We supply servos and linkage parts to builders of 500-class model helicopters, who fit them into their own machines to tilt the swashplate.
We need a slim, metal-cased digital position servo, made by a small precision machining shop.

1. Volume: 2,000 a year. The shop's finest gear cutter is module 0.3, and it cannot grind bores under 3 mm.
2. Torque at 6 V: 0.67 N m at stall, which is 6.8 kg on a 10 mm horn, pulling anywhere along the output spline. It must hold 0.22 N m steadily.
3. Speed at 6 V, unloaded: 60° in 0.13 s or less.
4. Travel: at least 55° each way from neutral. If control is lost, the output must stop before it harms the position pickup.
5. Free play at the output: 1° at most.
6. Frame: a cut-out of 35.5 × 15.5 mm, with four rubber mounts of 4.2 mm neck on centres of 7.5 × 42.6 mm. At most 54 mm long overall, 23 mm deep below the mounting face and 15 mm high above it.
7. Horn: the standard 25-tooth spline, 5.9 mm across, with a central M2.5 screw. A replacement servo must bring the horn to the same tooth at neutral.
8. Supply and signal: 4.5 to 6 V, about 12 W at stall; neutral at a 1520 µs pulse; one lead with the standard three-way servo plug, 2.54 mm pitch.
9. Mass: 37 g.
10. Surroundings: -20 to 60 °C, constant vibration and field dust. No water rating.
11. Life: half a million travel cycles.
12. Repair: builders replace gears after a crash, so the case must open with one small screwdriver.

The designer's answer:

**Design decisions**

1. **What the horn does to the servo.** Stall on a 10 mm horn is 0.67 / 0.010 = 67 N, taken at the spline's tip as the worst place. The cut-out leaves a body of 35 × 15 mm, with 0.25 mm free on each side. Nearly everything below follows from that width.

2. **Motor upright at one end, output at the other.** I take a five-pole coreless motor, 12 mm across and 13 mm long: 23,200 rpm at 6 V, 4.4 mN m at stall. Its light rotor suits constant reversing. Standing upright, it leaves (15 - 12.1) / 2 = 1.45 mm of case beside its bore, and 0.95 mm where the flanks are thinned. Laid along the case it would need a bevel or face gear, which a spur hob cannot cut.

3. **A ratio between two limits.** With 60% efficiency assumed, torque needs at least 0.67 / (0.0044 × 0.6) = 254:1. Speed allows at most 23,200 / 77 = 301:1. I choose 8:24, three times 10:30, and 13:41, which is 255:1.
   - The train folds back and forth between two fixed pins, so it reaches the output after three or five meshes.
   - Three meshes would need about 6.3:1 each. With a 10-tooth pinion that is a 63-tooth wheel, 19.3 mm across at module 0.3, which is wider than the servo.
   - Five meshes keep the compound wheels to 9.36 mm and the output wheel to 12.72 mm, inside a 13.2 mm chamber with 0.9 mm walls.

4. **Steel where the teeth need it.** The last mesh carries 0.67 / 6.15 mm = 109 N. The fourth carries about 50 N on a 1.5 mm face, which by Hertz gives about 1,800 MPa on its flanks. Case-hardened 16MnCr5 at 60 HRC takes about 2,400 MPa. The output wheel, the third and fourth wheels and all four compound pinions are therefore of this steel. The first pinion is lightly loaded, but it is the same piece as the second. The first wheel and the motor pinion meet with only about 4 N, so they are brass. The second wheel is drawn in brass too, but its 7 N is too much for such flanks (see the check).

5. **Two pins that must fit two case pieces.** Hardened 1.5 mm needle rollers are pressed into the middle case and held again in the top. Held at both ends, the pin under the last mesh bends at 116 N × 3.85 × 3.4 / 7.25 = 209 N mm. The fourth mesh adds about a tenth, which makes some 700 MPa.
   - Two round seats in the top would leave only 0.01 mm for all position errors. The pin nearer the output therefore has a round 1.51 mm seat, and the other a slot 0.06 mm longer along the case.
   - That gives 0.005 + 0.005 + 0.03 = 0.04 mm of room, equal to the worst sum of four Ø0.02 mm position zones.

6. **Output bearings close together, so well loaded.** A 6 × 10 × 3 bearing sits in the top. A 4 × 9 × 2.5 sits inside the output wheel, on a post of the middle case; wholly below the teeth it would add 1.3 mm to the height. Their centres are 6.15 mm apart.
   - Upper: 67 × 12.45 / 6.15 + 116 × 1.4 / 6.15 = 162 N, rated 215 N static.
   - Lower: 67 × 6.3 / 6.15 + 116 × 4.75 / 6.15 = 158 N, rated 225 N.

7. **Sensing the output itself.** A potentiometer rated for a million cycles lies under the deck, in line with the output. A magnet in the shaft's foot would sit inside a steel wheel and bearing, with the motor's magnet 19 mm away.
   - An acetal coupler slides 0.1 mm each way, so misalignment puts no side load on the sensor.
   - The output shaft's hexagon foot lacks one corner and the coupler is D-shaped. Spline, stop and sensor line up one way only.
   - A lug on the wheel lands on a rib at ±90°, inside the sensor's ±110°. At stall it presses with 0.67 / 5.1 mm = 131 N.

8. **Three case pieces.** The middle piece is a deck with gears above and motor and sensor below, each fitted in plain view. All three pieces are milled from 6061-T6. To save weight, the middle one's flanks are 0.5 mm thinner over 27 × 9 mm between the screws. Die casting would need dies for 2,000 sets a year, and the bearing and pin seats would still have to be milled. Four M1.6 × 22 screws pass from the cover through the middle into 5 mm of thread in the top.

9. **Board, wires and lead.** A 0.8 mm board lies in a rebate under the sensor. Motor and sensor wires end in small keyed plugs; the motor's contacts take 3 A against 2 A at stall. The sensor's wires pass a notch in the board's edge. A 4 mm foam pad, squeezed by about a quarter, holds plugs and board in place. The flat three-core lead is soldered to the board and clamped in a rubber grommet in the cover's end wall.

**Making, and what each process asks of the shape**

- Case pieces: milled and tumbled; the middle one is anodised. Internal pocket corners have radii of 1.3 mm or more. Pin seats are cut in one set-up with the output bearing's seat or post.
- Steel gears: turned, hobbed and case-hardened. Wheel bores are 3 and 4 mm, so they can be ground. The pinions' 1.5 mm running bores cannot, so they are broached before hardening and lapped to a gauge after pressing.
- Output shaft: 7075-T6, turned, with the spline's vees broached into a relieved neck.
- Coupler: injection moulded. Grommet: pressed from NBR. Pad and label: die-cut.
- Bought: motor, potentiometer, bearings, pins, bronze shims, screws with locking patch, small plugs, servo plug.

**Assembly**

1. Press both pins into the middle case over an anvil.
2. Fit the motor with its pinion, then the sensor, from below; two screws each.
3. Centre the sensor and push on the coupler.
4. Press the compound gears together and lap their bores. Stack shims and the first three gears, then the output with its bearing, then the fourth gear and the upper shims. Grease them.
5. Lower the top, with its bearing, over spline and pins.
6. Turn the case over. Fit board, grommet and plugs, then the cover with its pad, and the four screws.
7. Test centre, travel, play, speed and torque; stick on the label.

For repair, the same four screws release cover and top, and the gears lift off their pins.

**Check against the brief**

| Need | Verdict |
|---|---|
| Stall 0.67 N m | To be tested: 4.4 mN m × 255 × 0.6 = 0.67, with no margin if the efficiency falls below the assumed 60%; it would then need a stronger motor |
| Hold 0.22 N m | To be tested at 60 °C: about 0.66 A, 0.66² × 3 Ω = 1.3 W of heat |
| 60° in 0.13 s | To be tested: 545°/s, or 0.11 s, at the motor's free speed; gear drag may take 15% of it |
| Travel 55° | Met: 65° each way; stop at 90°, its impact to be tested, as stall alone puts 131 N / 0.7 mm² = 190 MPa on a rib that yields at 276; if it dents, or if the middle case must be of softer magnesium (see 37 g), it needs a steel insert |
| Play 1° | To be tested: 0.6° as drawn, about 0.85° estimated with tolerances; a few in a hundred may exceed 1° and be sorted out |
| Cut-out and mounts | Body met at 35 × 15 mm, holes at 4.2 mm on 7.5 × 42.6 mm; the grommet stands 5 mm out of one end and must be tipped or folded through a closed cut-out, to be tested |
| 54 long, 23 below, 15 above | Met: 48.4, 20.4 and 13.3 mm |
| Spline, same tooth | Spline met: 25 teeth, 5.9 mm, M2.5; neutral keyed by shape, sensor scatter to be tested |
| Supply, signal, plug | Plug and power met: 2 A × 6 V = 12 W, plus 10 mA for the logic; neutral at 1520 µs is set in the controller, to be tested, as is running at 4.5 V |
| 37 g | Missed if the buyer counts the lead: case 18.0 + bought parts 12.9 + the rest about 5.6 = 36.5 g, and the lead adds about 3 × 0.2 m × 3 g/m = 1.8 g, which makes 38.3 g. The middle case must then be of magnesium, which saves 3.0 cm³ × 0.9 g/cm³ = 2.7 g; whether the shop can mill it, and how it holds the pins, must be checked. Without the lead, to be weighed: 0.5 g is left for the board's components, solder, inner wires and grease. A brass output shaft instead of 7075-T6 would add 0.25 cm³ × 5.7 g/cm³ = 1.4 g, and full flanks on the middle case 2 × 27 × 9 × 0.5 mm × 2.7 g/cm³ = 0.7 g; either would take the servo over 37 g |
| Temperature, vibration, dust | To be tested; the upper bearing is shielded, the seams have no gasket |
| Half a million cycles | Sensor met by its rating; gears and motor to be tested. The brass second wheel fails on paper: its flanks see about 760 MPa at stall, and C360 starts to yield at about 1.8 × 310 = 560 MPa. It must be of 16MnCr5 like the third, which isn't in the model yet |
| One screwdriver | Met: four cross-head screws |
| 2,000 a year | Within the shop's cutter and grinder limits; not costed, and the hours for lapping 4 × 2,000 = 8,000 gears must be worked out with the shop |

The weak spots left are hand lapping of four gears per servo, a foot only 1.5 mm long that ties the output shaft to its wheel, and a cover that at the motor end is only 0.7 mm thick in its end wall and 0.4 mm beside two screw holes. If trial pieces break through there, the cover's 12.4 mm room for the 12 mm motor must be narrowed.

The foot I accept only on proof, because if it gives way in flight the swashplate is loose and the rotor can hit someone. No servo may be released until a foot of 7075-T6 still holds stall torque both ways, with 67 N on the horn, after half a million travel cycles under 0.22 N m. Lower bearing and fourth wheel leave no room for a longer one, so if it works loose, shaft and wheel must be one piece of steel; that puts back 0.25 cm³ × 5 g/cm³ = 1.3 g, which makes 37.8 g before the lead, and the middle case must then be of magnesium in any event. With the lead that still makes 37.8 + 1.8 - 2.7 = 36.9 g, too near the limit for the board's components, so the top case must then be of magnesium too. None of these changes is in the model: its output shaft is separate from the wheel, and its whole case is of 6061-T6.

design.py (build123d, millimetres) builds the pieces and their assembly, and ends with product, the parts list, where each made piece names the folder of its shop programs. Its other words: bodies: what moves as one, the first standing still; joins: how the copies of a body hold; joints: a tree, each at 0 in the pose drawn; couples: gears, screws, belts and cables; cables: drawn only; order: each copy with the way it comes from, and how far; show: about six seconds of the product at work; stands: false if it is held, hung or bolted down; mounted: what a wall, door or bench holds; part_of: the larger machine; yearly: how many are made in a year; spec: the ratings, loads, sizes and flows of such a product; drives: what moves each axis; tools: tool points with their payload; tolerances: datums, sizes and fits that matter, by piece. Part 1 of 2:

FILE: design.py
"""Slim metal-cased coreless digital servo, 35 x 15 x 29.2 mm, 37 g.

The case is drawn in the servo's own frame: z along the output, up from the outside of the bottom
cover; y along the case, toward the lead; x across."""
import math
from collections import namedtuple

from build123d import *


# ---- Case, outside
LENGTH, WIDTH, HEIGHT = 35, 15, 29.2
CORNER_R = 0.5
LOW_SEAM, TOP_SEAM = 7, 18
STEP_Z, CROWN_LENGTH = 26.5, 32
EDGE, SMALL_EDGE, SEAM_EDGE = 0.3, 0.2, 0.1  # chamfers; EDGE is also the lead-in of bores, seats and spigots
# The tabs suit a 35.5 x 15.5 mini servo bay: four holes for rubber mounts, 7.5 x 42.6.
TAB_SPAN, TAB_Z, TAB_TOP, TAB_R = 48.4, 20.4, 22.5, 1.2
MOUNT_D, MOUNT_X, MOUNT_Y = 4.2, 7.5, 42.6
OUTPUT_Y = 8.3
BOSS_D, BOSS_TOP, BOSS_HOLE = 11.6, 29.6, 6.4
LABEL_SIZE, LABEL_R, LABEL_Y, LABEL_T = 12, 2.5, -7.9, 0.1
LABEL_GAP, LABEL_RECESS = 0.2, 0.15
SCREW_X, SCREW_Y = 11.2, 31.2
RECESS_SIZE, RECESS_R, RECESS_DEPTH = 4, 2, 1
FLANK_L, FLANK_H, FLANK_R, FLANK_DEPTH = 27, 9, 1.5, 0.5  # milled off the middle case's sides between the screws, for weight

# ---- Screws, all M1.6 precision pan heads with a locking patch
THREAD_D, THREAD_PITCH, CLEAR_D = 1.6, 0.35, 1.8
HEAD_D, HEAD_H = 2.8, 0.85
CASE_SCREW_L, SHORT_SCREW_L = 22, 3
CASE_THREAD_DEPTH, CASE_DRILL_DEPTH = 5.8, 6.8

# ---- Gear train: five spur meshes on the centre line, 255:1; pinions shifted out, wheels in
MODULE, PRESSURE_ANGLE = 0.3, 20  # the first four meshes would be finer, but this is the finest hob
# thinned: off each tooth, for backlash; topped: off the tip diameter, to keep a land on the teeth
Gear = namedtuple("Gear", "teeth shift thinned topped", defaults=[0])
FAST, SLOW = 0.015, 0.01  # the last two meshes are cut close: their backlash counts most at the output
MOTOR_PINION, FIRST_WHEEL = Gear(8, 0.4, FAST, 0.06), Gear(24, -0.4, FAST)
PINION, WHEEL = Gear(10, 0.4, FAST, 0.03), Gear(30, -0.4, FAST)  # the three meshes between the pins
THIRD_PINION, FOURTH_WHEEL = PINION._replace(thinned=SLOW), WHEEL._replace(thinned=SLOW)
LAST_PINION, OUTPUT_WHEEL = Gear(13, 0.3, SLOW), Gear(41, -0.3, SLOW)
# Teeth and running bores together leave 0.6 degrees of play at the output.
# The steel gears are case-hardened to 60 HRC: at stall the fourth mesh bears 1800 MPa of the 2400 that such flanks take.


def centres(pinion, wheel):
    return MODULE * (pinion.teeth + wheel.teeth) / 2


def tip_d(gear):
    return MODULE * (gear.teeth + 2 + 2 * gear.shift) - gear.topped


PIN_A_Y = OUTPUT_Y - centres(LAST_PINION, OUTPUT_WHEEL)  # carries gears 2 and 4
PIN_B_Y = PIN_A_Y - centres(PINION, WHEEL)  # carries gears 1 and 3
MOTOR_Y = PIN_B_Y - centres(MOTOR_PINION, FIRST_WHEEL)
# The gear pins are needle rollers, never over length, pressed into the deck. Pin B goes through it, and the motor's face backs it.
PIN_D, PIN_L, PIN_A_Z, PIN_B_Z, PIN_HOLE_D = 1.5, 12.8, 15.5, 15, 1.49
SHIM_BORE, SHIM_D, SHIM_T = 1.6, 2.8, 0.1

# A compound gear: the pinion's teeth are ground down to a stub, which is pressed into the wheel's bore
# seat: height of the shoulder between the two; way: 1 if the free teeth point up from it
# tight: the largest stub (h6) over the smallest bore (H7 in brass, H6 in steel); this grip carries the torque, and is pressed dry
# play: the pinion's bore over the pin, on which it runs in grease
# The bores are too small for the shop's grinder: they are broached to size, and lapped to a gauge on the bench once the wheel is on
Stage = namedtuple("Stage", "pinion wheel pin_y seat way bore tight play stub face nose_d wheel_face hub")
GEAR_1 = Stage(PINION, FIRST_WHEEL, PIN_B_Y, seat=18.8, way=1, bore=3, tight=0.03, play=0.02, stub=0.9, face=1.05, nose_d=2.4, wheel_face=0.8, hub=0)
GEAR_2 = GEAR_1._replace(wheel=WHEEL, pin_y=PIN_A_Y, seat=19.8)
GEAR_3 = Stage(THIRD_PINION, WHEEL, PIN_B_Y, seat=22.6, way=1, bore=3, tight=0.02, play=0.01, stub=2.6, face=3.2, nose_d=2.4, wheel_face=0.9, hub=1.7)
GEAR_4 = Stage(LAST_PINION, FOURTH_WHEEL, PIN_A_Y, seat=24.3, way=-1, bore=4, tight=0.025, play=0.01, stub=1.6, face=3.2, nose_d=3, wheel_face=1.5, hub=0)
NOSE_L, HUB_D = 0.1, 5
GEAR_EDGE = 0.2  # on stub and wheel's bore alike, and on the ends of the teeth that slide into mesh
MOTOR_PINION_Z, MOTOR_PINION_FACE, MOTOR_PINION_BORE = 17.5, 1.6, 0.98

# ---- Output
# The spline is the 25T servo standard: 5.9 over 5.3, vees of 90 degrees, with an M2.5 horn screw.
SPLINE_TEETH, SPLINE_D, SPLINE_ROOT_D, SPLINE_VEE, SPLINE_LAND = 25, 5.9, 5.3, 90, 0.08
SPLINE_Z, SPLINE_TOP, SPLINE_EDGE = 30.2, 33.7, 0.4
NECK_D, NECK_L = 5.2, 0.7  # the vees run out into it
HORN_THREAD, HORN_PITCH, HORN_DEPTH, HORN_DRILL_DEPTH = 2.5, 0.45, 5, 6.2
# Stalled by a 10 mm horn, each bearing carries up to 160 N; their static ratings are 215 and 225 N.
UPPER_BEARING, UPPER_BEARING_Z = (6, 10, 3), 25.9  # MR106ZZ: bore, outside, width
LOWER_BEARING, LOWER_BEARING_Z = (4, 9, 2.5), 20  # 684
SLIP = 0.01  # off the journals that slide into the bearings
UPPER_SEAT_D, LOWER_SEAT_D = 9.99, 8.99  # N7, a light press on the outer rings
RELIEF, RELIEF_D = 0.1, 7.8  # over the inner rings, which must not rub
JOURNAL_TOP = SPLINE_Z - NECK_L - (UPPER_BEARING[0] - SLIP - NECK_D) / 2
OUTPUT_WHEEL_TOP, OUTPUT_FACE, OUTPUT_HUB_D = 24.1, 2.9, 11.2
LUG_WIDTH, LUG_H = 2.4, 1  # on the hub's rim; it lands flat on the deck's rib at 90 degrees each way
# The hexagon foot carries the torque. It lacks one corner and the coupler is a D, so lug and sensor line up in one way only.
COLLAR_D, FOOT_AF, FOOT_PRESS = 6.6, 5.2, 0.04
FOOT_L = OUTPUT_WHEEL_TOP - LOWER_BEARING_Z - LOWER_BEARING[2] - RELIEF
SOCKET_WIDTH, SOCKET_FLAT, SOCKET_DEPTH, SOCKET_PILOT, SOCKET_DRILL_DEPTH = 2.8, 1.35, 2, 2.7, 2.6
# The coupler is snug across the socket and across the sensor's flat, and slides the other way on each, so the sensor takes no side load.
COUPLER_L, COUPLER_PRESS, COUPLER_SLIDE, COUPLER_LIFT = 1.9, 0.02, 0.1, 0.05  # lift: over the post, which takes any push on it
COUPLER_GRIP = 0.05  # on the sensor's flat, which must have no play
TRAVEL = 65

# ---- Case, inside
WALL = 0.9
BORE_WIDTH, BORE_LENGTH, BORE_R = WIDTH - 2 * WALL, 27.6, 1.6  # the mouth of top and cover
LIP_H, LIP_PLAY = 0.8, 0.06
TOP_MOUTH_Y, LOW_MOUTH_Y = (-BORE_LENGTH / 2, BORE_LENGTH / 2), (-4.2, BORE_LENGTH / 2)  # the lower lip stops short of the motor
BAY_WIDTH, BAY_END = 8, LENGTH / 2 - WALL  # between the screw posts
DECK_TOP, DECK_UNDER = TOP_SEAM + LIP_H, PIN_B_Z
WELL_D, WELL_Z = 8, GEAR_1.seat - GEAR_1.stub - SHIM_T  # for the first wheel
RIB_WIDTH, RIB_T, RIB_TOP, RIB_R, RIB_EDGE = 12, 1.8, 19.85, 1.3, 0.7  # the lip's chamfer runs on over its ends
RIB_Y = OUTPUT_Y - (LUG_WIDTH + RIB_T) / 2
SHOULDER_D, POST_TOP, POST_HOLE = 5, 22.4, 1.7  # carries the lower bearing, which finds it before the socket meets the coupler
POCKET_WIDTH, POCKET_Y, POCKET_R = 12, (-3.2, 12.4), 2.6
REBATE_Y, REBATE_R, REBATE_Z = (-3.7, 13), 1.3, LOW_SEAM  # the board's seat
CEILING_Z, BAY_TOP = 26.05, 25.5
END_FLOAT, OUTPUT_FLOAT = 0.05, 0.1  # over each compound gear; over the upper bearing
SEAT_TOP = UPPER_BEARING_Z + UPPER_BEARING[2] + OUTPUT_FLOAT
PIN_SEAT_D = PIN_D + SLIP  # in the top, where the pins slide in
# Pin A locates the top and pin B only keeps it from turning: its seat is a slot, this much longer along the case
PIN_SLOT = 0.06
PIN_POSITION = 0.02  # the zone for each pin seat, finished in one set-up with the bearing's seat or post
PIN_SEATS = {y: z + PIN_L + EDGE for y, z in ((PIN_A_Y, PIN_A_Z), (PIN_B_Y, PIN_B_Z))}
LOFT_Y, LOFT_Z = (-BORE_LENGTH / 2, -7.6), 28.2  # lightens the top over the motor
FLOOR_Z, SUMP_Z, SUMP_WIDTH, SUMP_Y = 1.6, 0.8, 10.6, (-12.7, -2.5)  # deeper under the motor's tags
MOTOR_ROOM_D, WHEEL_ROOM_D = 12.4, 13.1

# ---- Motor and sensor
MOTOR_D, MOTOR_L, MOTOR_BORE = 12, 13, 12.1
MOTOR_NOSE_D, MOTOR_NOSE_L, MOTOR_SHAFT_D = 3.5, 1.5, 1
MOTOR_SCREW_X, MOTOR_SCREW_Z, MOTOR_SCREW_RECESS, MOTOR_THREAD_DEPTH = 8, 16.3, 3.2, 2.2
MOTOR_TAG_X, MOTOR_TAG_Y, MOTOR_TAG_DROP = 8.8, 3, 0.35
POT_D, POT_H, POT_BUSH_D, POT_BUSH_L, POT_PILOT_DEPTH = 9, 4, 4, 1.5, 1.7
POT_SHAFT_D, POT_FLAT, POT_FLAT_L, POT_SHAFT_TOP = 1.5, 1.2, 2.2, 24.3
POT_EAR_X, POT_EAR_Y, POT_EAR_D, POT_EAR_T = 7.6, -5.5, 3.4, 0.8
POT_TAG_PITCH, POT_TAG_Y, POT_TAG_DROP = 1.5, -5.6, 2.3

# ---- Board and pad
BOARD_T, BOARD_PLAY = 0.8, 0.1
BOARD_Z = REBATE_Z - BOARD_T
TONGUE_WIDTH, TONGUE_END, TONGUE_R = 7.4, 15.4, 0.5
LEAD_PAD_PITCH, LEAD_PAD_Y = 1.7, 13.4
WIRE_GAP_X, WIRE_GAP_L = -4.7, 3.6  # a notch in the edge for the sensor's wires
# Motor and sensor end in Molex Pico-EZmate plugs, 1.2 mm pitch, which are pushed straight down into sockets on the board's open side.
MATE_PITCH, MATE_L, MATE_H, MATE_WALL, MATE_FLOOR, MATE_GRIP, MATE_WIRE_Z = 1.2, 4.5, 1.65, 0.5, 0.25, 0.02, 0.8
MOTOR_SOCKET_Y, SENSOR_SOCKET_Y = 0.6, OUTPUT_Y
PAD_WIDTH, PAD_LENGTH, PAD_R, PAD_T, PAD_Y, PAD_Z = 7, 12, 1, 4, 4.8, 1

# ---- Grommet, lead and plug
CORE_D, LEAD_Z, LEAD_RISE = 1.3, 5.6, 28
NOTCH_WIDTH, NOTCH_H, NOTCH_EDGE, GROMMET_SQUEEZE = 5, 2.8, 0.4, 0.3  # the closed case clamps the lead in the grommet
GROOVE_L = WALL + 0.1  # between the grommet's collars
COLLAR_SIZE, COLLAR_OUT, COLLAR_IN = (6, 3.6), 1.3, 0.8
SLEEVE_ROOT, SLEEVE_TIP, GROMMET_PROUD, GROMMET_R = (5.8, 3.1), (5.1, 2.6), 5, 0.5
COIL_R, COIL_YAW, COIL_TILT, COIL_TURNS = 4.9, -10, -4, 5.5
COIL_CENTRES = [(0, 34, 0.8), (-6.2, 37, 4.5), (-10.3, 38.5, 6.5), (-14.4, 40, 7), (-18.7, 39.5, 7), (-24.2, 39.5, 5), (-28.5, 39.5, 1)]
# The plug is the JR servo socket: three ways at 2.54 mm, for 0.64 mm square pins.
PLUG_PITCH, PLUG_WIDTH, PLUG_T, PLUG_L = 2.54, 7.9, 2.6, 14
PLUG_COLLAR_L, PLUG_COLLAR_T, PLUG_KEY = 4.8, 0.7, 0.7
PLUG_WAY, PLUG_MOUTH, PLUG_END_WALL = 1.9, 1, 0.8
WINDOW_Z, LATCH_WIDTH, LATCH_END = (-10.6, -4.8), 1.1, -8.2
CONTACT_SIZE, CONTACT_Z, CONTACT_BOX_END, CONTACT_WALL = 1.8, -1.5, -8.3, 0.25
PLUG_PLACE = Pos(-27.2, 33.5, -1.8) * Rot(-93, 13, 8)
MOTOR_WIRE_D, POT_WIRE_D, POT_WIRE_BEND = 0.7, 0.55, 1.7

LEAN = math.atan((TAB_SPAN - LENGTH) / 2 / (TAB_Z + SMALL_EDGE - EDGE))
POSE = Pos(0, HEIGHT / 2, LENGTH / 2 * math.cos(LEAN) - EDGE * math.sin(LEAN)) * Rot(90 - math.degrees(LEAN), 0, 0)

UP = (Align.CENTER, Align.CENTER, Align.MIN)
DOWN = (Align.CENTER, Align.CENTER, Align.MAX)


def level(z):
    return Plane.XY.offset(z)


def panel(width, span, radius, z=0):
    """A rounded rectangle on the centre line, between two places along the case."""
    with BuildSketch(level(z)) as sketch:
        with Locations((0, sum(span) / 2)):
            RectangleRounded(width, abs(span[1] - span[0]), radius)
    return sketch.sketch


def rim(part, z, centre, diameter):
    """The round edge of that size at that place."""
    return [e for e in part.edges().filter_by(GeomType.CIRCLE) if abs(2 * e.radius - diameter) < 1e-3 and (e.arc_center - Vector(*centre, z)).length < 1e-3]


def face_at(part, z):
    """The largest level face at that height."""
    return part.faces().filter_by(Plane.XY).filter_by_position(Axis.Z, z - 1e-3, z + 1e-3).sort_by(SortBy.AREA)[-1]


def tooth_gaps(gear, z):
    """The involute gaps of a spur gear, with a tooth on +X."""
    pressure = math.radians(PRESSURE_ANGLE)
    pitch_r = MODULE * gear.teeth / 2
    base_r = pitch_r * math.cos(pressure)
    root_r = pitch_r - MODULE * (1.25 - gear.shift)
    outer_r = tip_d(gear) / 2 + 0.005
    tooth = MODULE * (math.pi / 2 + 2 * gear.shift * math.tan(pressure)) - gear.thinned

    def flank(r, side):
        roll = math.acos(min(base_r / r, 1))
        half = math.pi / gear.teeth - tooth / 2 / pitch_r - (math.tan(pressure) - pressure) + math.tan(roll) - roll
        return r * math.cos(half), side * r * math.sin(half)

    start_r = max(base_r, root_r + 0.02)
    radii = [start_r + (outer_r - start_r) * (k / 5) ** 1.5 for k in range(6)]
    with BuildSketch() as gap:
        with BuildLine():
            for side in (1, -1):
                Spline([flank(r, side) for r in radii])
            Polyline(flank(start_r, 1), flank(root_r, 1), flank(root_r, -1), flank(start_r, -1))
            Polyline(flank(outer_r, 1), (outer_r + MODULE, 0), flank(outer_r, -1))
        make_face()
    with BuildSketch(level(z)) as gaps:
        with PolarLocations(0, gear.teeth, 180 / gear.teeth):
            add(gap.sketch)
    return gaps.sketch


def spline_vee():
    """The corners of the spline's groove on +X, from one land round the root to the next."""
    half = math.pi / SPLINE_TEETH - SPLINE_LAND / SPLINE_D
    x, y, slope = SPLINE_D / 2 * math.cos(half), SPLINE_D / 2 * math.sin(half), math.tan(math.radians(SPLINE_VEE / 2))
    flank = [(r, y + (r - x) * slope) for r in (SPLINE_D / 2, SPLINE_ROOT_D / 2)]
    return [*((r, -w) for r, w in flank), *reversed(flank)]


def foot_corners(across):
    """A hexagon with its corner on +X cut back to the flats' radius."""
    corner_r = across / math.sqrt(3)
    cut = across / 2 * math.tan(math.radians(15))
    return [(across / 2, cut), *((corner_r * math.cos(k * math.pi / 3), corner_r * math.sin(k * math.pi / 3)) for k in range(1, 6)), (across / 2, -cut)]


def dee(width, centre, flat, z=0):
    """Half round toward -y, about that centre, and square toward +y, up to the flat."""
    with BuildSketch(level(z)) as shape:
        with BuildLine():
            Polyline((width / 2, centre), (width / 2, flat), (-width / 2, flat), (-width / 2, centre))
            ThreePointArc((-width / 2, centre), (0, centre - width / 2), (width / 2, centre))
        make_face()
    return shape.sketch


def lip_size(mouth):
    """Width and ends of the lip that goes into that mouth."""
    return BORE_WIDTH - LIP_PLAY, (mouth[0] + LIP_PLAY / 2, mouth[1] - LIP_PLAY / 2)


# ======================================================================== case
def make_top_case():
    output = (0, OUTPUT_Y)
    with BuildPart() as body:
        with Locations((0, 0, TOP_SEAM)):
            Box(WIDTH, LENGTH, STEP_Z - TOP_SEAM, align=UP)
        chamfer(face_at(body, STEP_Z).edges().filter_by(Axis.X), EDGE)
        with BuildSketch(level(TOP_SEAM)):
            RectangleRounded(WIDTH, LENGTH, CORNER_R)
        extrude(amount=HEIGHT, mode=Mode.INTERSECT)
        chamfer(face_at(body, TOP_SEAM).edges(), SEAM_EDGE)
    with BuildPart() as tabs:
        with BuildSketch(level(TAB_Z)):
            RectangleRounded(WIDTH, TAB_SPAN, TAB_R)
            with GridLocations(MOUNT_X, MOUNT_Y, 2, 2):
                Circle(MOUNT_D / 2, mode=Mode.SUBTRACT)
        extrude(amount=TAB_TOP - TAB_Z)
        chamfer(face_at(tabs, TAB_TOP).edges() + face_at(tabs, TAB_Z).edges(), SMALL_EDGE)
    with BuildPart() as top:
        # crown, boss and label recess
        with BuildSketch(level(STEP_Z)):
            RectangleRounded(WIDTH, CROWN_LENGTH, CORNER_R)
        extrude(amount=HEIGHT - STEP_Z)
        chamfer(face_at(top, HEIGHT).edges(), EDGE)
        with Locations((*output, HEIGHT)):
            Cylinder(BOSS_D / 2, BOSS_TOP - HEIGHT, align=UP)
        chamfer(rim(top, BOSS_TOP, output, BOSS_D), SMALL_EDGE)
        with BuildSketch(level(HEIGHT)):
            with Locations((0, LABEL_Y)):
                RectangleRounded(LABEL_SIZE + 2 * LABEL_GAP, LABEL_SIZE + 2 * LABEL_GAP, LABEL_R + LABEL_GAP)
        extrude(amount=-LABEL_RECESS, mode=Mode.SUBTRACT)
        add(body.part)
        add(tabs.part)
        # gear chamber, with a bay at each end between the screw posts
        with BuildSketch(level(TOP_SEAM)):
            RectangleRounded(BORE_WIDTH, BORE_LENGTH, BORE_R)
            with Locations(output):
                Circle(WHEEL_ROOM_D / 2)
        extrude(amount=CEILING_Z - TOP_SEAM, mode=Mode.SUBTRACT)
        extrude(panel(BAY_WIDTH, (-BAY_END, BAY_END), BORE_R, TOP_SEAM), BAY_TOP - TOP_SEAM, mode=Mode.SUBTRACT)
        extrude(panel(BORE_WIDTH, LOFT_Y, BORE_R, CEILING_Z), LOFT_Z - CEILING_Z, mode=Mode.SUBTRACT)
        chamfer(face_at(top, TOP_SEAM).inner_wires()[0].edges(), EDGE)
        # seat of the upper bearing, relieved over its inner ring
        with Locations((*output, CEILING_Z)):
            Cylinder(UPPER_SEAT_D / 2, SEAT_TOP - CEILING_Z, align=UP, mode=Mode.SUBTRACT)
            Cylinder(RELIEF_D / 2, SEAT_TOP + RELIEF - CEILING_Z, align=UP, mode=Mode.SUBTRACT)
            Cylinder(BOSS_HOLE / 2, BOSS_TOP, align=UP, mode=Mode.SUBTRACT)
        chamfer(rim(top, CEILING_Z, output, UPPER_SEAT_D), EDGE)
        # seats of the gear pins
        for y, end in PIN_SEATS.items():
            with Locations((0, y, CEILING_Z)):
                Cylinder(PIN_SEAT_D / 2, end - CEILING_Z, align=UP, mode=Mode.SUBTRACT)
            chamfer(rim(top, CEILING_Z, (0, y), PIN_SEAT_D), EDGE)
        with BuildSketch(level(CEILING_Z)):
            with Locations((0, PIN_B_Y)):
                SlotCenterToCenter(PIN_SLOT, PIN_SEAT_D, rotation=90)
        extrude(amount=PIN_SEATS[PIN_B_Y] - CEILING_Z, mode=Mode.SUBTRACT)
        # threads of the case screws
        with Locations((0, 0, TOP_SEAM)), GridLocations(SCREW_X, SCREW_Y, 2, 2):
            Cylinder(THREAD_D / 2, CASE_THREAD_DEPTH, align=UP, mode=Mode.SUBTRACT)
            Cylinder((THREAD_D - THREAD_PITCH) / 2, CASE_DRILL_DEPTH, align=UP, mode=Mode.SUBTRACT)
    return top.part


def stop_rib(z=0):
    """The rib across the deck, with the lower bearing's shoulder on it."""
    with BuildSketch(level(z)) as rib:
        with Locations((0, RIB_Y)):
            Rectangle(RIB_WIDTH, RIB_T)
        with Locations((0, OUTPUT_Y)):
            Circle(SHOULDER_D / 2)
        fillet([v for v in rib.vertices() if abs(v.Y - RIB_Y - RIB_T / 2) < 1e-3 and abs(v.X) < SHOULDER_D / 2], RIB_R)
    return rib.sketch


def make_middle_case():
    output, motor = (0, OUTPUT_Y), (0, MOTOR_Y)
    under = LOW_SEAM - LIP_H
    with BuildPart() as middle:
        with BuildSketch(level(LOW_SEAM)):
            RectangleRounded(WIDTH, LENGTH, CORNER_R)
        extrude(amount=TOP_SEAM - LOW_SEAM)
        # a lip at each seam locates top and cover
        extrude(panel(*lip_size(TOP_MOUTH_Y), BORE_R, TOP_SEAM), LIP_H)
        extrude(panel(*lip_size(LOW_MOUTH_Y), BORE_R, under), LIP_H)
        chamfer(face_at(middle, DECK_TOP).edges() + face_at(middle, under).edges(), SMALL_EDGE)
        # deck: stop rib, bearing post, well for the first wheel, pin seats
        extrude(stop_rib(DECK_TOP), RIB_TOP - DECK_TOP)
        chamfer(face_at(middle, RIB_TOP).edges().filter_by(Axis.Y), RIB_EDGE)
        with Locations((*output, DECK_TOP)):
            Cylinder(SHOULDER_D / 2, LOWER_BEARING_Z - DECK_TOP, align=UP)
            Cylinder((LOWER_BEARING[0] - SLIP) / 2, POST_TOP - DECK_TOP, align=UP)
        chamfer(face_at(middle, POST_TOP).edges(), EDGE)
        with Locations((0, PIN_B_Y, WELL_Z)):
            Cylinder(WELL_D / 2, DECK_TOP - WELL_Z, align=UP, mode=Mode.SUBTRACT)
        for y, mouth, end in ((PIN_A_Y, DECK_TOP, PIN_A_Z), (PIN_B_Y, WELL_Z, PIN_B_Z)):
            with Locations((0, y, mouth)):
                CounterSinkHole(PIN_HOLE_D / 2, PIN_HOLE_D / 2 + EDGE, mouth - end, 90)
        # motor bore, with the pilot hole and two screws through the deck
        with Locations((*motor, DECK_UNDER)):
            Cylinder(MOTOR_BORE / 2, DECK_UNDER - LOW_SEAM, align=DOWN, mode=Mode.SUBTRACT)
            Hole(MOTOR_NOSE_D / 2)
        chamfer(rim(middle, LOW_SEAM, motor, MOTOR_BORE) + rim(middle, DECK_UNDER, motor, MOTOR_NOSE_D), EDGE)
        with Locations((*motor, DECK_TOP)), GridLocations(MOTOR_SCREW_X, 0, 2, 1):
            CounterBoreHole(CLEAR_D / 2, MOTOR_SCREW_RECESS / 2, DECK_TOP - MOTOR_SCREW_Z, DECK_TOP - DECK_UNDER)
        # sensor pocket, lead bay and the board's rebate
        extrude(panel(POCKET_WIDTH, POCKET_Y, POCKET_R, under), DECK_UNDER - under, mode=Mode.SUBTRACT)
        extrude(panel(BAY_WIDTH, (OUTPUT_Y, BAY_END), BORE_R, under), DECK_UNDER - under, mode=Mode.SUBTRACT)
        extrude(panel(POCKET_WIDTH, REBATE_Y, REBATE_R, under), REBATE_Z - under, mode=Mode.SUBTRACT)
        with Locations((*output, DECK_UNDER)):
            Cylinder(POT_BUSH_D / 2, POT_PILOT_DEPTH, align=UP, mode=Mode.SUBTRACT)
            Hole(POST_HOLE / 2)
        chamfer(rim(middle, DECK_UNDER, output, POT_BUSH_D) + rim(middle, DECK_UNDER + POT_PILOT_DEPTH, output, POST_HOLE), EDGE)
        with Locations((0, OUTPUT_Y + POT_EAR_Y, DECK_TOP)), GridLocations(POT_EAR_X, 0, 2, 1):
            Hole(THREAD_D / 2, DECK_TOP - DECK_UNDER)
        with GridLocations(SCREW_X, SCREW_Y, 2, 2):
            Hole(CLEAR_D / 2)
        # thinned flanks
        for side in (1, -1):
            with BuildSketch(Plane.YZ.offset(side * WIDTH / 2)):
                with Locations((0, (LOW_SEAM + TOP_SEAM) / 2)):
                    RectangleRounded(FLANK_L, FLANK_H, FLANK_R)
            extrude(amount=-side * FLANK_DEPTH, mode=Mode.SUBTRACT)
    return middle.part


def cover_outline(z=0):
    """The cover's outer face: the case's outline less the four screw recesses."""
    with BuildSketch(level(z)) as outline:
        Rectangle(WIDTH, LENGTH)
        with GridLocations(WIDTH, LENGTH, 2, 2):
            RectangleRounded(2 * RECESS_SIZE, 2 * RECESS_SIZE, RECESS_R, mode=Mode.SUBTRACT)
    return outline.sketch


def make_bottom_cover():
    with BuildPart() as cover:
        with BuildSketch(level(RECESS_DEPTH)):
            RectangleRounded(WIDTH, LENGTH, CORNER_R)
        extrude(amount=LOW_SEAM - RECESS_DEPTH)
        chamfer(face_at(cover, LOW_SEAM).edges(), SEAM_EDGE)
        extrude(cover_outline(), RECESS_DEPTH)
        chamfer(face_at(cover, 0).edges(), EDGE)
        # room for board, motor end and lead
        with Locations((0, MOTOR_Y, FLOOR_Z)):
            Cylinder(MOTOR_ROOM_D / 2, LOW_SEAM, align=UP, mode=Mode.SUBTRACT)
        extrude(panel(BORE_WIDTH, LOW_MOUTH_Y, BORE_R, FLOOR_Z), LOW_SEAM, mode=Mode.SUBTRACT)
        extrude(panel(BAY_WIDTH, (OUTPUT_Y, BAY_END), BORE_R, FLOOR_Z), LOW_SEAM, mode=Mode.SUBTRACT)
        extrude(panel(SUMP_WIDTH, SUMP_Y, BORE_R, SUMP_Z), LOW_SEAM, mode=Mode.SUBTRACT)
        chamfer(face_at(cover, LOW_SEAM).inner_wires()[0].edges(), EDGE)
        # notch for the grommet, with a flared mouth
        with BuildSketch(Plane.XZ.offset(-LENGTH / 2)):
            flank = [(NOTCH_WIDTH / 2, LOW_SEAM - NOTCH_H), (NOTCH_WIDTH / 2, LOW_SEAM - NOTCH_EDGE), (NOTCH_WIDTH / 2 + NOTCH_EDGE, LOW_SEAM)]
            Polygon(*flank, *((-x, z) for x, z in reversed(flank)), align=None)
        extrude(amount=2 * WALL, mode=Mode.SUBTRACT)
        with GridLocations(SCREW_X, SCREW_Y, 2, 2):
            Hole(CLEAR_D / 2)
    return cover.part


def make_label():
    with BuildPart() as label:
        with BuildSketch():
            RectangleRounded(LABEL_SIZE, LABEL_SIZE, LABEL_R)
        extrude(amount=LABEL_T)
    return label.part


# ======================================================================== gears
def pinion(stage):
    """Shoulder on z = 0, stub below, free teeth and thrust nose above; the bore's lead-in is on the end that goes on the pin first."""
    bore, end = PIN_D + stage.play, stage.face + NOSE_L
    with BuildPart() as part:
        Cylinder((stage.bore + stage.tight) / 2, stage.stub, align=DOWN)
        Cylinder(tip_d(stage.pinion) / 2, stage.face, align=UP)
        chamfer(face_at(part, -stage.stub).edges() + face_at(part, stage.face).edges(), GEAR_EDGE)
        extrude(tooth_gaps(stage.pinion, -stage.stub), stage.stub + stage.face, mode=Mode.SUBTRACT)
        with Locations((0, 0, stage.face)):
            Cylinder(stage.nose_d / 2, NOSE_L, align=UP)
        Hole(bore / 2)
        chamfer(rim(part, -stage.stub if stage.way > 0 else end, (0, 0), bore), EDGE)
    return part.part


def wheel(stage):
    """The face that meets the pinion's shoulder on z = 0, hub and teeth below."""
    with BuildPart() as part:
        with Locations((0, 0, -stage.hub)):
            Cylinder(tip_d(stage.wheel) / 2, stage.wheel_face, align=DOWN)
        extrude(tooth_gaps(stage.wheel, -stage.hub), -stage.wheel_face, mode=Mode.SUBTRACT)
        if stage.hub:
            Cylinder(HUB_D / 2, stage.hub, align=DOWN)
        Hole(stage.bore / 2)
        chamfer(rim(part, 0, (0, 0), stage.bore), GEAR_EDGE)
    return part.part


def make_short_pinion():
    return pinion(GEAR_1)


def make_third_pinion():
    return pinion(GEAR_3)


def make_fourth_pinion():
    return pinion(GEAR_4)


def make_first_wheel():
    return wheel(GEAR_1)


def make_second_wheel():
    return wheel(GEAR_2)


def make_third_wheel():
    return wheel(GEAR_3)


def make_fourth_wheel():
    return wheel(GEAR_4)


def make_motor_pinion():
    with BuildPart() as part:
        Cylinder(tip_d(MOTOR_PINION) / 2, MOTOR_PINION_FACE, align=UP)
        chamfer(face_at(part, MOTOR_PINION_FACE).edges(), GEAR_EDGE)
        extrude(tooth_gaps(MOTOR_PINION, 0), MOTOR_PINION_FACE, mode=Mode.SUBTRACT)
        Hole(MOTOR_PINION_BORE / 2)
        chamfer(rim(part, 0, (0, 0), MOTOR_PINION_BORE), GEAR_EDGE)
    return part.part


def make_output_wheel():
    """Underside of the hub on z = 0; the lower bearing sits inside it, and the stop lug hangs below it on +y."""
    height = OUTPUT_WHEEL_TOP - LOWER_BEARING_Z
    with BuildPart() as part:
        with Locations((0, 0, height)):
            Cylinder(tip_d(OUTPUT_WHEEL) / 2, OUTPUT_FACE, align=DOWN)
        extrude(tooth_gaps(OUTPUT_WHEEL, height), -OUTPUT_FACE, mode=Mode.SUBTRACT)
        Cylinder(OUTPUT_HUB_D / 2, height - OUTPUT_FACE, align=UP)
        Cylinder(LOWER_SEAT_D / 2, LOWER_BEARING[2], align=UP, mode=Mode.SUBTRACT)
        Cylinder(RELIEF_D / 2, LOWER_BEARING[2] + RELIEF, align=UP, mode=Mode.SUBTRACT)
        chamfer(rim(part, 0, (0, 0), LOWER_SEAT_D), EDGE)
        with Locations((0, 0, height)):
            CounterSinkHole(FOOT_AF / 2 - SEAM_EDGE, FOOT_AF / 2 + SMALL_EDGE, height, 90)
        with BuildSketch():
            Polygon(*foot_corners(FOOT_AF), align=None)
        extrude(amount=height, mode=Mode.SUBTRACT)
        with BuildSketch():
            Circle(OUTPUT_HUB_D / 2)
            Circle(LOWER_SEAT_D / 2 + EDGE, mode=Mode.SUBTRACT)
            Rectangle(LUG_WIDTH, OUTPUT_HUB_D, align=(Align.CENTER, Align.MIN), mode=Mode.INTERSECT)
        extrude(amount=-LUG_H)
    return part.part


def make_output_shaft():
    """The collar's underside, which bears on the wheel, on z = 0."""
    collar, journal, spline, top = (z - OUTPUT_WHEEL_TOP for z in (UPPER_BEARING_Z, JOURNAL_TOP, SPLINE_Z, SPLINE_TOP))
    journal_r, spline_r = (UPPER_BEARING[0] - SLIP) / 2, SPLINE_D / 2
    with BuildPart() as shaft:
        with BuildSketch(Plane.XZ):
            Polygon(
                (0, 0), (COLLAR_D / 2, 0), (COLLAR_D / 2, collar), (journal_r, collar), (journal_r, journal),
                (NECK_D / 2, spline - NECK_L), (NECK_D / 2, spline), (spline_r, spline),
                (spline_r, top - SPLINE_EDGE), (spline_r - SPLINE_EDGE, top), (0, top),
                align=None)
        revolve(axis=Axis.Z)
        with BuildSketch(level(spline)):
            with PolarLocations(0, SPLINE_TEETH):
                Polygon(*reversed(spline_vee()), align=None)
        extrude(amount=top - spline, mode=Mode.SUBTRACT)
        with Locations((0, 0, top)):
            CounterSinkHole(HORN_THREAD / 2, HORN_THREAD / 2 + SMALL_EDGE, HORN_DEPTH, 90)
            Hole((HORN_THREAD - HORN_PITCH) / 2, HORN_DRILL_DEPTH)
        # hexagon foot for the wheel, with a socket in it for the sensor's coupler
        with BuildSketch():
            Polygon(*foot_corners(FOOT_AF + FOOT_PRESS), align=None)
        extrude(amount=-FOOT_L)
        chamfer(face_at(shaft, -FOOT_L).edges(), EDGE)
        with Locations(Plane.YX.offset(FOOT_L)):
            CounterSinkHole(SOCKET_PILOT / 2, SOCKET_WIDTH / 2 + EDGE, SOCKET_DRILL_DEPTH, 90)
        extrude(dee(SOCKET_WIDTH, -COUPLER_SLIDE, SOCKET_FLAT, -FOOT_L), SOCKET_DEPTH, mode=Mode.SUBTRACT)
    return shaft.part


def make_coupler():
    """Its corners pass through the lower bearing's bore."""
    with BuildPart() as coupler:
        extrude(dee(SOCKET_WIDTH + COUPLER_PRESS, 0, SOCKET_FLAT - COUPLER_SLIDE), COUPLER_L)
        chamfer(face_at(coupler, COUPLER_L).edges(), EDGE)
        with BuildSketch():
            SlotCenterToCenter(2 * COUPLER_SLIDE, POT_SHAFT_D)
            with Locations((0, POT_FLAT - COUPLER_GRIP - POT_SHAFT_D / 2)):
                Rectangle(SOCKET_WIDTH, POT_SHAFT_D, align=(Align.CENTER, Align.MIN), mode=Mode.SUBTRACT)
        extrude(amount=COUPLER_L, mode=Mode.SUBTRACT)
        chamfer(face_at(coupler, 0).inner_wires()[0].edges(), EDGE)
    return coupler.part


# ======================================================================== electrics
def board_outline():
    with BuildSketch() as outline:
        add(panel(POCKET_WIDTH - 2 * BOARD_PLAY, (REBATE_Y[0] + BOARD_PLAY, REBATE_Y[1] - BOARD_PLAY), REBATE_R))
        add(panel(TONGUE_WIDTH, (OUTPUT_Y, TONGUE_END), TONGUE_R))
        fillet([v for v in outline.vertices() if abs(abs(v.X) - TONGUE_WIDTH / 2) < 1e-3 and v.Y < REBATE_Y[1]], TONGUE_R)
        with Locations((WIRE_GAP_X, SENSOR_SOCKET_Y)):
            RectangleRounded(POCKET_WIDTH, WIRE_GAP_L, TONGUE_R, align=(Align.MAX, Align.CENTER), mode=Mode.SUBTRACT)
    return outline.sketch


def make_control_board():
    with BuildPart() as board:
        extrude(board_outline(), BOARD_T)
    return board.part


def make_board_pad():
    # The cover squeezes it by a quarter against the two plugs, which holds them in and the board down; it is drawn at its free thickness
    with BuildPart() as pad:
        with BuildSketch():
            RectangleRounded(PAD_WIDTH, PAD_LENGTH, PAD_R)
        extrude(amount=PAD_T)
    return pad.part


def make_grommet():
    """The lead runs along z; z = 0 is the outside of the case."""
    with BuildPart() as grommet:
        for size, z in ((SLEEVE_ROOT, COLLAR_OUT), (SLEEVE_TIP, GROMMET_PROUD)):
            with BuildSketch(level(z)):
                RectangleRounded(*size, GROMMET_R)
        loft()
        for z, length in ((0, COLLAR_OUT), (-GROOVE_L, -COLLAR_IN)):
            with BuildSketch(level(z)):
                RectangleRounded(*COLLAR_SIZE, GROMMET_R)
            extrude(amount=length)
            chamfer(face_at(grommet, z).edges(), SMALL_EDGE)
        with BuildSketch():  # neck
            RectangleRounded(NOTCH_WIDTH + GROMMET_SQUEEZE, NOTCH_H + GROMMET_SQUEEZE, SMALL_EDGE)
        extrude(amount=-GROOVE_L)
        with BuildSketch():
            SlotOverall(3 * CORE_D, CORE_D)
        extrude(amount=GROMMET_PROUD, both=True, mode=Mode.SUBTRACT)
    return grommet.part


# ======================================================================== bought parts
def screw(length):
    """Small pan head with a cross recess; the shank points down from z = 0."""
    with BuildPart() as part:
        Cylinder(HEAD_D / 2, HEAD_H, align=UP)
        fillet(face_at(part, HEAD_H).edges(), 0.6)
        Cylinder(THREAD_D / 2, length, align=DOWN)
        chamfer(face_at(part, -length).edges(), SMALL_EDGE)
        for plane in (Plane.XZ, Plane.YZ):
            with BuildSketch(plane):
                Polygon((-0.9, HEAD_H), (-0.3, 0.1), (0.3, 0.1), (0.9, HEAD_H), align=None)
            extrude(amount=0.22, both=True, mode=Mode.SUBTRACT)
    return part.part


def make_case_screw():
    return screw(CASE_SCREW_L)


def make_short_screw():
    return screw(SHORT_SCREW_L)


def make_gear_pin():
    with BuildPart() as pin:
        Cylinder(PIN_D / 2, PIN_L, align=UP)
        chamfer(pin.edges().filter_by(GeomType.CIRCLE), PIN_D / 10)
    return pin.part


def make_thrust_shim():
    with BuildPart() as shim:
        Cylinder(SHIM_D / 2, SHIM_T, align=UP)
        Hole(SHIM_BORE / 2)
    return shim.part


def inner_ring(bore, outside, width):
    with BuildPart() as ring:
        Cylinder(bore / 2 + (outside - bore) / 8, width, align=UP)
        Hole(bore / 2)
        chamfer(rim(ring, 0, (0, 0), bore) + rim(ring, width, (0, 0), bore), 0.1)
    return ring.part


def outer_ring(bore, outside, width):
    """With balls, cage and shields as one sunk band."""
    section = (outside - bore) / 8
    with BuildPart() as ring:
        Cylinder(outside / 2, width, align=UP)
        chamfer(ring.edges().filter_by(GeomType.CIRCLE), 0.1)
        Hole(bore / 2 + section + 0.03)
        with Locations((0, 0, 0), (0, 0, width)):
            Cylinder(outside / 2 - section, 0.3, mode=Mode.SUBTRACT)
    return ring.part


def make_upper_bearing_inner():
    return inner_ring(*UPPER_BEARING)


def make_upper_bearing_outer():
    return outer_ring(*UPPER_BEARING)


def make_lower_bearing_inner():
    return inner_ring(*LOWER_BEARING)


def make_lower_bearing_outer():
    return outer_ring(*LOWER_BEARING)


def make_motor():
    """Front face on z = 0, two solder tags on the brush cap."""
    with BuildPart() as motor:
        Cylinder(MOTOR_D / 2, MOTOR_L, align=DOWN)
        chamfer(motor.edges().filter_by(GeomType.CIRCLE), EDGE)
        Cylinder(MOTOR_NOSE_D / 2 - SLIP, MOTOR_NOSE_L, align=UP)
        chamfer(face_at(motor, MOTOR_NOSE_L).edges(), EDGE)
        with Locations((0, 0, MOTOR_NOSE_L)):
            Hole(MOTOR_SHAFT_D / 2 + 0.02, MOTOR_L)
        with GridLocations(MOTOR_SCREW_X, 0, 2, 1):
            Hole(THREAD_D / 2, MOTOR_THREAD_DEPTH)
        with Locations((0, MOTOR_TAG_Y - 1, -MOTOR_L)), GridLocations(MOTOR_TAG_X, 0, 2, 1):
            Box(1, 2, 2 * MOTOR_TAG_DROP, align=DOWN)
    return motor.part


def make_motor_rotor():
    with BuildPart() as rotor:
        with Locations((0, 0, MOTOR_NOSE_L - MOTOR_L + 0.05)):
            Cylinder(MOTOR_SHAFT_D / 2, MOTOR_PINION_Z + MOTOR_PINION_FACE - DECK_UNDER + MOTOR_L - MOTOR_NOSE_L, align=UP)
        chamfer(rotor.edges().group_by(Axis.Z)[-1], 0.1)
    return rotor.part


def make_potentiometer():
    """Mounting face on z = 0, with a pilot bush, two ears and three tags."""
    with BuildPart() as pot:
        Cylinder(POT_D / 2, POT_H, align=DOWN)
        chamfer(face_at(pot, -POT_H).edges(), EDGE)
        with BuildSketch():
            with Locations((0, POT_EAR_Y)):
                SlotCenterToCenter(POT_EAR_X, POT_EAR_D)
            Rectangle(POT_EAR_X, -POT_EAR_Y, align=(Align.CENTER, Align.MAX))
            with Locations((0, POT_EAR_Y)), GridLocations(POT_EAR_X, 0, 2, 1):
                Circle(CLEAR_D / 2, mode=Mode.SUBTRACT)
        extrude(amount=-POT_EAR_T)
        Cylinder(POT_BUSH_D / 2 - 0.03, POT_BUSH_L, align=UP)
        chamfer(face_at(pot, POT_BUSH_L).edges(), EDGE)
        with Locations((0, POT_TAG_Y + 1, -POT_TAG_DROP)), GridLocations(POT_TAG_PITCH, 0, 3, 1):
            Box(0.8, 2, 0.3)
        with Locations((0, 0, POT_BUSH_L)):
            Hole(POT_SHAFT_D / 2 + 0.02, POT_H)
    return pot.part


def make_potentiometer_shaft():
    top = POT_SHAFT_TOP - DECK_UNDER
    with BuildPart() as shaft:
        with Locations((0, 0, top)):
            Cylinder(POT_SHAFT_D / 2, top + POT_H - POT_BUSH_L - 0.05, align=DOWN)
            chamfer(face_at(shaft, top).edges(), 0.1)
            with Locations((0, POT_FLAT)):
                Box(POT_SHAFT_D, POT_SHAFT_D, POT_FLAT_L, align=DOWN, mode=Mode.SUBTRACT)
    return shaft.part


def mate_outline(ways, grip=0):
    """A small plug from above: its wires leave by a narrow neck on -y, so it goes in one way round."""
    with BuildSketch(level(MATE_FLOOR)) as outline:
        Rectangle((ways + 1.5) * MATE_PITCH - 2 * MATE_WALL + grip, MATE_L - 2 * MATE_WALL + grip)
        Rectangle(ways * MATE_PITCH, MATE_L / 2, align=(Align.CENTER, Align.MAX))
    return outline.sketch


def mate_socket(ways):
    """Stands on the board at z = 0; its contacts are left out"""
    with BuildPart() as socket:
        Box((ways + 1.5) * MATE_PITCH, MATE_L, MATE_H - SEAM_EDGE, align=UP)
        extrude(mate_outline(ways), MATE_H, mode=Mode.SUBTRACT)
    return socket.part


def mate_plug(ways, wire_d):
    with BuildPart() as plug:
        extrude(mate_outline(ways, MATE_GRIP), MATE_H - MATE_FLOOR)
        chamfer(face_at(plug, MATE_FLOOR).edges(), SMALL_EDGE)
        with Locations(Plane.XZ.offset(MATE_L / 2)), Locations((0, MATE_WIRE_Z)), GridLocations(MATE_PITCH, 0, ways, 1):
            Hole(wire_d / 2, MATE_L / 3)
    return plug.part


def make_motor_socket():
    return mate_socket(2)


def make_motor_plug():
    return mate_plug(2, MOTOR_WIRE_D)


def make_sensor_socket():
    return mate_socket(3)


def make_sensor_plug():
    return mate_plug(3, POT_WIRE_D)


def make_plug_housing():
    """The wires enter at z = 0; the latch windows face -y."""
    with BuildPart() as plug:
        Box(PLUG_WIDTH, PLUG_T, PLUG_L, align=DOWN)
        chamfer(plug.edges().filter_by(Axis.Z).group_by(Axis.Y)[-1], PLUG_KEY)
        chamfer(face_at(plug, -PLUG_L).edges(), SMALL_EDGE)
        with Locations((0, PLUG_COLLAR_T / 2)):
            Box(PLUG_WIDTH, PLUG_T + PLUG_COLLAR_T, PLUG_COLLAR_L, align=DOWN)
        with Locations((0, -0.1)), GridLocations(PLUG_PITCH, 0, 3, 1):
            Box(PLUG_WAY, PLUG_WAY - 0.2, PLUG_L - PLUG_END_WALL, align=DOWN, mode=Mode.SUBTRACT)
            Box(PLUG_MOUTH, PLUG_MOUTH, PLUG_L, align=DOWN, mode=Mode.SUBTRACT)
        with BuildSketch(Plane.XZ):
            with GridLocations(PLUG_PITCH, 0, 3, 1), Locations((0, WINDOW_Z[1])):
                Rectangle(PLUG_WAY, WINDOW_Z[1] - WINDOW_Z[0], align=(Align.CENTER, Align.MAX))
                Rectangle(LATCH_WIDTH, WINDOW_Z[1] - LATCH_END, align=(Align.CENTER, Align.MAX), mode=Mode.SUBTRACT)
        extrude(amount=PLUG_T, mode=Mode.SUBTRACT)
    return plug.part


def make_plug_contact():
    """A box socket, which the housing's latch holds in, and a crimp barrel behind it."""
    box_l = PLUG_L - PLUG_END_WALL + CONTACT_BOX_END
    with BuildPart() as contact:
        with Locations((0, -0.1, CONTACT_BOX_END)):
            Box(CONTACT_SIZE, CONTACT_SIZE - 0.1, box_l, align=DOWN)
            fillet(contact.edges().filter_by(Axis.Z), 0.3)
            Box(0.7, 0.7, box_l, align=DOWN, mode=Mode.SUBTRACT)
        with Locations((0, 0, CONTACT_Z)):
            Cylinder(CORE_D / 2 + 0.1, CONTACT_Z - CONTACT_BOX_END, align=DOWN)
            Hole(CORE_D / 2 - CONTACT_WALL, 3)
    return contact.part


# ======================================================================== placing
def at(x, y, z, turn=0, flip=False):
    """A place in the servo's frame."""
    return POSE * Pos(x, y, z) * Rot(0, 0, turn) * Rot(180 * flip, 0, 0)


def point(*xyz):
    return [round(v, 4) for v in (POSE * Pos(*xyz)).position]


def way(*xyz):
    return [round(v, 6) for v in (Location((0, 0, 0), POSE.orientation) * Pos(Vector(*xyz).normalized())).position]


def tooth_toward(y):
    """Turns a gear so that a tooth points along the case, to +y or -y."""
    return math.copysign(90, y)


def gap_toward(y, gear):
    return tooth_toward(y) + 180 / gear.teeth


def pinion_place(stage, mate_y):
    return at(0, stage.pin_y, stage.seat, tooth_toward(mate_y - stage.pin_y), stage.way < 0)


def wheel_place(stage, mate_y):
    return at(0, stage.pin_y, stage.seat, gap_toward(mate_y - stage.pin_y, stage.wheel), stage.way < 0)


def both(pitch):
    return (-pitch / 2, pitch / 2)


# Half a turn from the stop lug, the output wheel's 41 teeth stand a quarter pitch off the line of centres.
OUTPUT_PHASE = (-90 % (360 / OUTPUT_WHEEL.teeth)) / (360 / OUTPUT_WHEEL.teeth) - 0.5
LAST_PINION_TURN = OUTPUT_PHASE * 360 / LAST_PINION.teeth
SHIM_PLACES = [(PIN_B_Y, WELL_Z), (PIN_A_Y, DECK_TOP), (PIN_B_Y, CEILING_Z - END_FLOAT - SHIM_T), (PIN_A_Y, CEILING_Z - END_FLOAT - SHIM_T)]
MOTOR_MATE, SENSOR_MATE = at(0, MOTOR_SOCKET_Y, BOARD_Z, 180, flip=True), at(0, SENSOR_SOCKET_Y, BOARD_Z, 90, flip=True)


def run(diameter, finish, stations):
    return {"d": diameter, "finish": finish, "through": [["case", point(*p), way(*d)] for p, d in stations]}

def lead_core(k, finish):
    """One core of the flat lead (k = -1, 0, 1 across it): board, grommet, coil, plug."""
    along = (0, 1, 0)
    stations = [((k * LEAD_PAD_PITCH, LEAD_PAD_Y - 0.8, BOARD_Z - CORE_D / 2), along)]
    stations += [((k * CORE_D, y, LEAD_Z), along) for y in (LENGTH / 2 - GROOVE_L - COLLAR_IN, LENGTH / 2 + GROMMET_PROUD, LEAD_RISE)]

    def coil(turns):
        i, angle = int(turns), 2 * math.pi * turns
        a, b = Vector(COIL_CENTRES[i]), Vector(COIL_CENTRES[i + 1])
        spoke = Rot(0, COIL_YAW, COIL_TILT) * Pos(k * CORE_D, COIL_R * math.sin(angle), COIL_R * math.cos(angle))
        return a + (b - a) * (turns - i) + spoke.position

    for eighth in range(round(8 * COIL_TURNS)):
        stations.append((tuple(coil(eighth / 8)), tuple(coil(eighth / 8 + 0.01) - coil(max(eighth / 8 - 0.01, 0)))))
    mouth, crimp = ((PLUG_PLACE * Pos(k * PLUG_PITCH, 0, z)).position for z in (0, CONTACT_Z))
    stations += [(tuple(p), tuple(crimp - mouth)) for p in (mouth, crimp)]
    return run(CORE_D, finish, stations)


def motor_wire(side, finish):
    """From its tag, in an S to the plug."""
    start = Vector(side * MOTOR_TAG_X / 2, MOTOR_Y + MOTOR_TAG_Y, DECK_UNDER - MOTOR_L - MOTOR_TAG_DROP - 0.1)
    along, end = Vector(0, 1, 0), Vector(side * MATE_PITCH / 2, MOTOR_SOCKET_Y - MATE_L / 2, BOARD_Z - MATE_WIRE_Z)
    free = start + along * MOTOR_WIRE_D
    across = Vector(end.X - free.X, 0, end.Z - free.Z)
    return run(MOTOR_WIRE_D, finish, [(start, along), (free, along), ((free + end) / 2, across), (end, along)])


def pot_wire(k, finish):
    """From its tag, back under the sensor, and round the board's edge to the plug."""
    x, y, z, along = k * POT_TAG_PITCH, OUTPUT_Y + POT_TAG_Y, DECK_UNDER - POT_TAG_DROP, (0, 1, 0)
    over, under, way_y = z - 2 * POT_WIRE_BEND, BOARD_Z - MATE_WIRE_Z, SENSOR_SOCKET_Y + k * MATE_PITCH
    outer = POT_WIRE_D - POCKET_WIDTH / 2 - BOARD_PLAY
    turn = outer + (over - under) / 2
    return run(POT_WIRE_D, finish, [
        ((x, y, z), (0, -1, 0)), ((x, y - POT_WIRE_BEND, z - POT_WIRE_BEND), (0, 0, -1)), ((x, y, over), along), ((x, way_y - x + turn, over), along),
        ((turn, way_y, over), (-1, 0, 0)), ((outer, way_y, (over + under) / 2), (0, 0, -1)), ((turn, way_y, under), (1, 0, 0)), ((-MATE_L / 2, way_y, under), (1, 0, 0))])


if __name__ == "__main__":
    case_screw, short_screw, gear_pin = make_case_screw(), make_short_screw(), make_gear_pin()
    short_pinion, thrust_shim, plug_contact = make_short_pinion(), make_thrust_shim(), make_plug_contact()
    assembly = Compound(children=[
        POSE * make_middle_case(),  # Middle case-1
        POSE * make_top_case(),  # Top case-1
        POSE * make_bottom_cover(),  # Bottom cover-1
        *[at(x, y, RECESS_DEPTH, flip=True) * case_screw for x in both(SCREW_X) for y in both(SCREW_Y)],  # Case screw
        at(0, LABEL_Y, HEIGHT - LABEL_RECESS) * make_label(),  # Label-1
        at(0, MOTOR_Y, DECK_UNDER) * make_motor(),  # Motor-1
        at(0, MOTOR_Y, DECK_UNDER) * make_motor_rotor(),  # Motor rotor-1
        at(0, MOTOR_Y, MOTOR_PINION_Z, tooth_toward(1)) * make_motor_pinion(),  # Motor pinion-1
        *[at(x, MOTOR_Y, MOTOR_SCREW_Z) * short_screw for x in both(MOTOR_SCREW_X)],  # Short screw
        at(0, OUTPUT_Y, DECK_UNDER) * make_potentiometer(),  # Potentiometer-1
        at(0, OUTPUT_Y, DECK_UNDER) * make_potentiometer_shaft(),  # Potentiometer shaft-1
        *[at(x, OUTPUT_Y + POT_EAR_Y, DECK_UNDER - POT_EAR_T, flip=True) * short_screw for x in both(POT_EAR_X)],  # Short screw
        *[at(0, y, z) * gear_pin for y, z in ((PIN_B_Y, PIN_B_Z), (PIN_A_Y, PIN_A_Z))],  # Gear pin
        *[at(0, y, z) * thrust_shim for y, z in SHIM_PLACES],  # Thrust shim
        wheel_place(GEAR_1, MOTOR_Y) * make_first_wheel(),  # First wheel-1
        pinion_place(GEAR_1, PIN_A_Y) * short_pinion,  # Short pinion-1
        wheel_place(GEAR_2, PIN_B_Y) * make_second_wheel(),  # Second wheel-1
        pinion_place(GEAR_2, PIN_B_Y) * short_pinion,  # Short pinion-2
        wheel_place(GEAR_3, PIN_A_Y) * make_third_wheel(),  # Third wheel-1
        pinion_place(GEAR_3, PIN_A_Y) * make_third_pinion(),  # Third pinion-1
        wheel_place(GEAR_4, PIN_B_Y) * make_fourth_wheel(),  # Fourth wheel-1
        pinion_place(GEAR_4, OUTPUT_Y) * Rot(0, 0, -LAST_PINION_TURN) * make_fourth_pinion(),  # Fourth pinion-1
        at(0, OUTPUT_Y, LOWER_BEARING_Z) * make_output_wheel(),  # Output wheel-1
        at(0, OUTPUT_Y, OUTPUT_WHEEL_TOP) * make_output_shaft(),  # Output shaft-1
        at(0, OUTPUT_Y, POST_TOP + COUPLER_LIFT) * make_coupler(),  # Coupler-1
        at(0, OUTPUT_Y, LOWER_BEARING_Z) * make_lower_bearing_inner(),  # Lower bearing inner-1
        at(0, OUTPUT_Y, LOWER_BEARING_Z) * make_lower_bearing_outer(),  # Lower bearing outer-1
        at(0, OUTPUT_Y, UPPER_BEARING_Z) * make_upper_bearing_inner(),  # Upper bearing inner-1
        at(0, OUTPUT_Y, UPPER_BEARING_Z) * make_upper_bearing_outer(),  # Upper bearing outer-1
        at(0, 0, BOARD_Z) * make_control_board(),  # Control board-1
        MOTOR_MATE * make_motor_socket(),  # Motor socket-1
        MOTOR_MATE * make_motor_plug(),  # Motor plug-1
        SENSOR_MATE * make_sensor_socket(),  # Sensor socket-1
        SENSOR_MATE * make_sensor_plug(),  # Sensor plug-1
        at(0, PAD_Y, PAD_Z) * make_board_pad(),  # Board pad-1
        at(0, LENGTH / 2, LEAD_Z) * Rot(-90, 0, 0) * make_grommet(),  # Grommet-1
        POSE * PLUG_PLACE * make_plug_housing(),  # Plug housing-1
        *[POSE * PLUG_PLACE * Pos(k * PLUG_PITCH, 0, 0) * plug_contact for k in (-1, 0, 1)],  # Plug contact
    ])

AXIS, ABOVE, BELOW = way(0, 0, 1), way(0, 0, 1), way(0, 0, -1)
MOTOR = "five-pole coreless motor 12 x 13, shaft 1, 6 V, 23200 rpm, 2 A and 4.4 mN m at stall"
POTENTIOMETER = "servo potentiometer 9 mm, 5k linear, 220 degrees, flatted shaft 1.5, one million cycles"
UPPER = "shielded ball bearing MR106ZZ, 6 x 10 x 3, static 215 N"
LOWER = "open ball bearing 684, 4 x 9 x 2.5, static 225 N"
GEAR_STEEL = "case-hardening steel 16MnCr5"
PLUG = "JR servo plug, 3 crimped sockets at 2.54 mm, 3 A"
COMPOUNDS = {
    "first gear": ["Short pinion-1", "First wheel-1"],
    "second gear": ["Short pinion-2", "Second wheel-1"],
    "third gear": ["Third pinion-1", "Third wheel-1"],
    "fourth gear": ["Fourth pinion-1", "Fourth wheel-1"],
}


def made(folder, material, finish):
    return {"folder": folder, "material": material, "finish": finish}


def bought(name, material, finish, grams, **more):
    return {"bought": name, "material": material, "finish": finish, "grams": grams, **more}


def thread(male, start, end):
    return {"male": male, "d": THREAD_D, "pitch": THREAD_PITCH, "from": start, "to": end}


def hinge(name, body, y, z, **more):
    return {"name": name, "type": "hinge", "on": "case", "moves": body, "at": point(0, y, z), "axis": AXIS, **more}


def mesh(follows, drive, small, large, between):
    return {"follows": follows, "drive": drive, "ratio": -large.teeth / small.teeth, "between": between}


def put(copies, side, travel):
    return {"put": copies, "from": side, "travel": travel}


def pin_seats(bearing, width, diameter, z):
    """The pins' seats, placed from the seam, the output bearing and the side of the lip or its mouth."""
    return {"datums": [[0, (LENGTH - WALL) / 2, TOP_SEAM], bearing, [width / 2, 0, TOP_SEAM + LIP_H / 2]],
            "features": [{"at": [0, y, z], "d": diameter, "position": PIN_POSITION} for y in PIN_SEATS]}


def pressed(gear, side):
    small, large = COMPOUNDS[gear]
    return {"group": gear, "steps": [{"put": [large]}, put([small], side, 8)]}


product = {
    "name": "Slim metal-cased coreless digital servo, 37 g",
    "yearly": 2000,
    "pieces": {
        "Top case": made("top_case", "aluminium 6061-T6", "aluminium"),
        "Middle case": made("middle_case", "aluminium 6061-T6", "#1d3775 anodised"),
        "Bottom cover": made("bottom_cover", "aluminium 6061-T6", "aluminium"),
        "Label": made("label", "PET", "black plastic"),
        "Motor pinion": made("motor_pinion", "brass C360", "brass"),
        "First wheel": made("first_wheel", "brass C360", "brass"),
        "Second wheel": made("second_wheel", "brass C360", "brass"),
        "Third wheel": made("third_wheel", GEAR_STEEL, "steel"),
        "Fourth wheel": made("fourth_wheel", GEAR_STEEL, "steel"),
        "Short pinion": made("short_pinion", GEAR_STEEL, "steel"),
        "Third pinion": made("third_pinion", GEAR_STEEL, "steel"),
        "Fourth pinion": made("fourth_pinion", GEAR_STEEL, "steel"),
        "Output wheel": made("output_wheel", GEAR_STEEL, "steel"),
        "Output shaft": made("output_shaft", "aluminium 7075-T6", "aluminium"),
        "Coupler": made("coupler", "acetal (POM)", "white plastic"),
        "Control board": made("control_board", "FR4", "green plastic"),
        "Board pad": made("board_pad", "foam", "dark grey plastic"),
        "Grommet": made("grommet", "rubber NBR", "black rubber"),
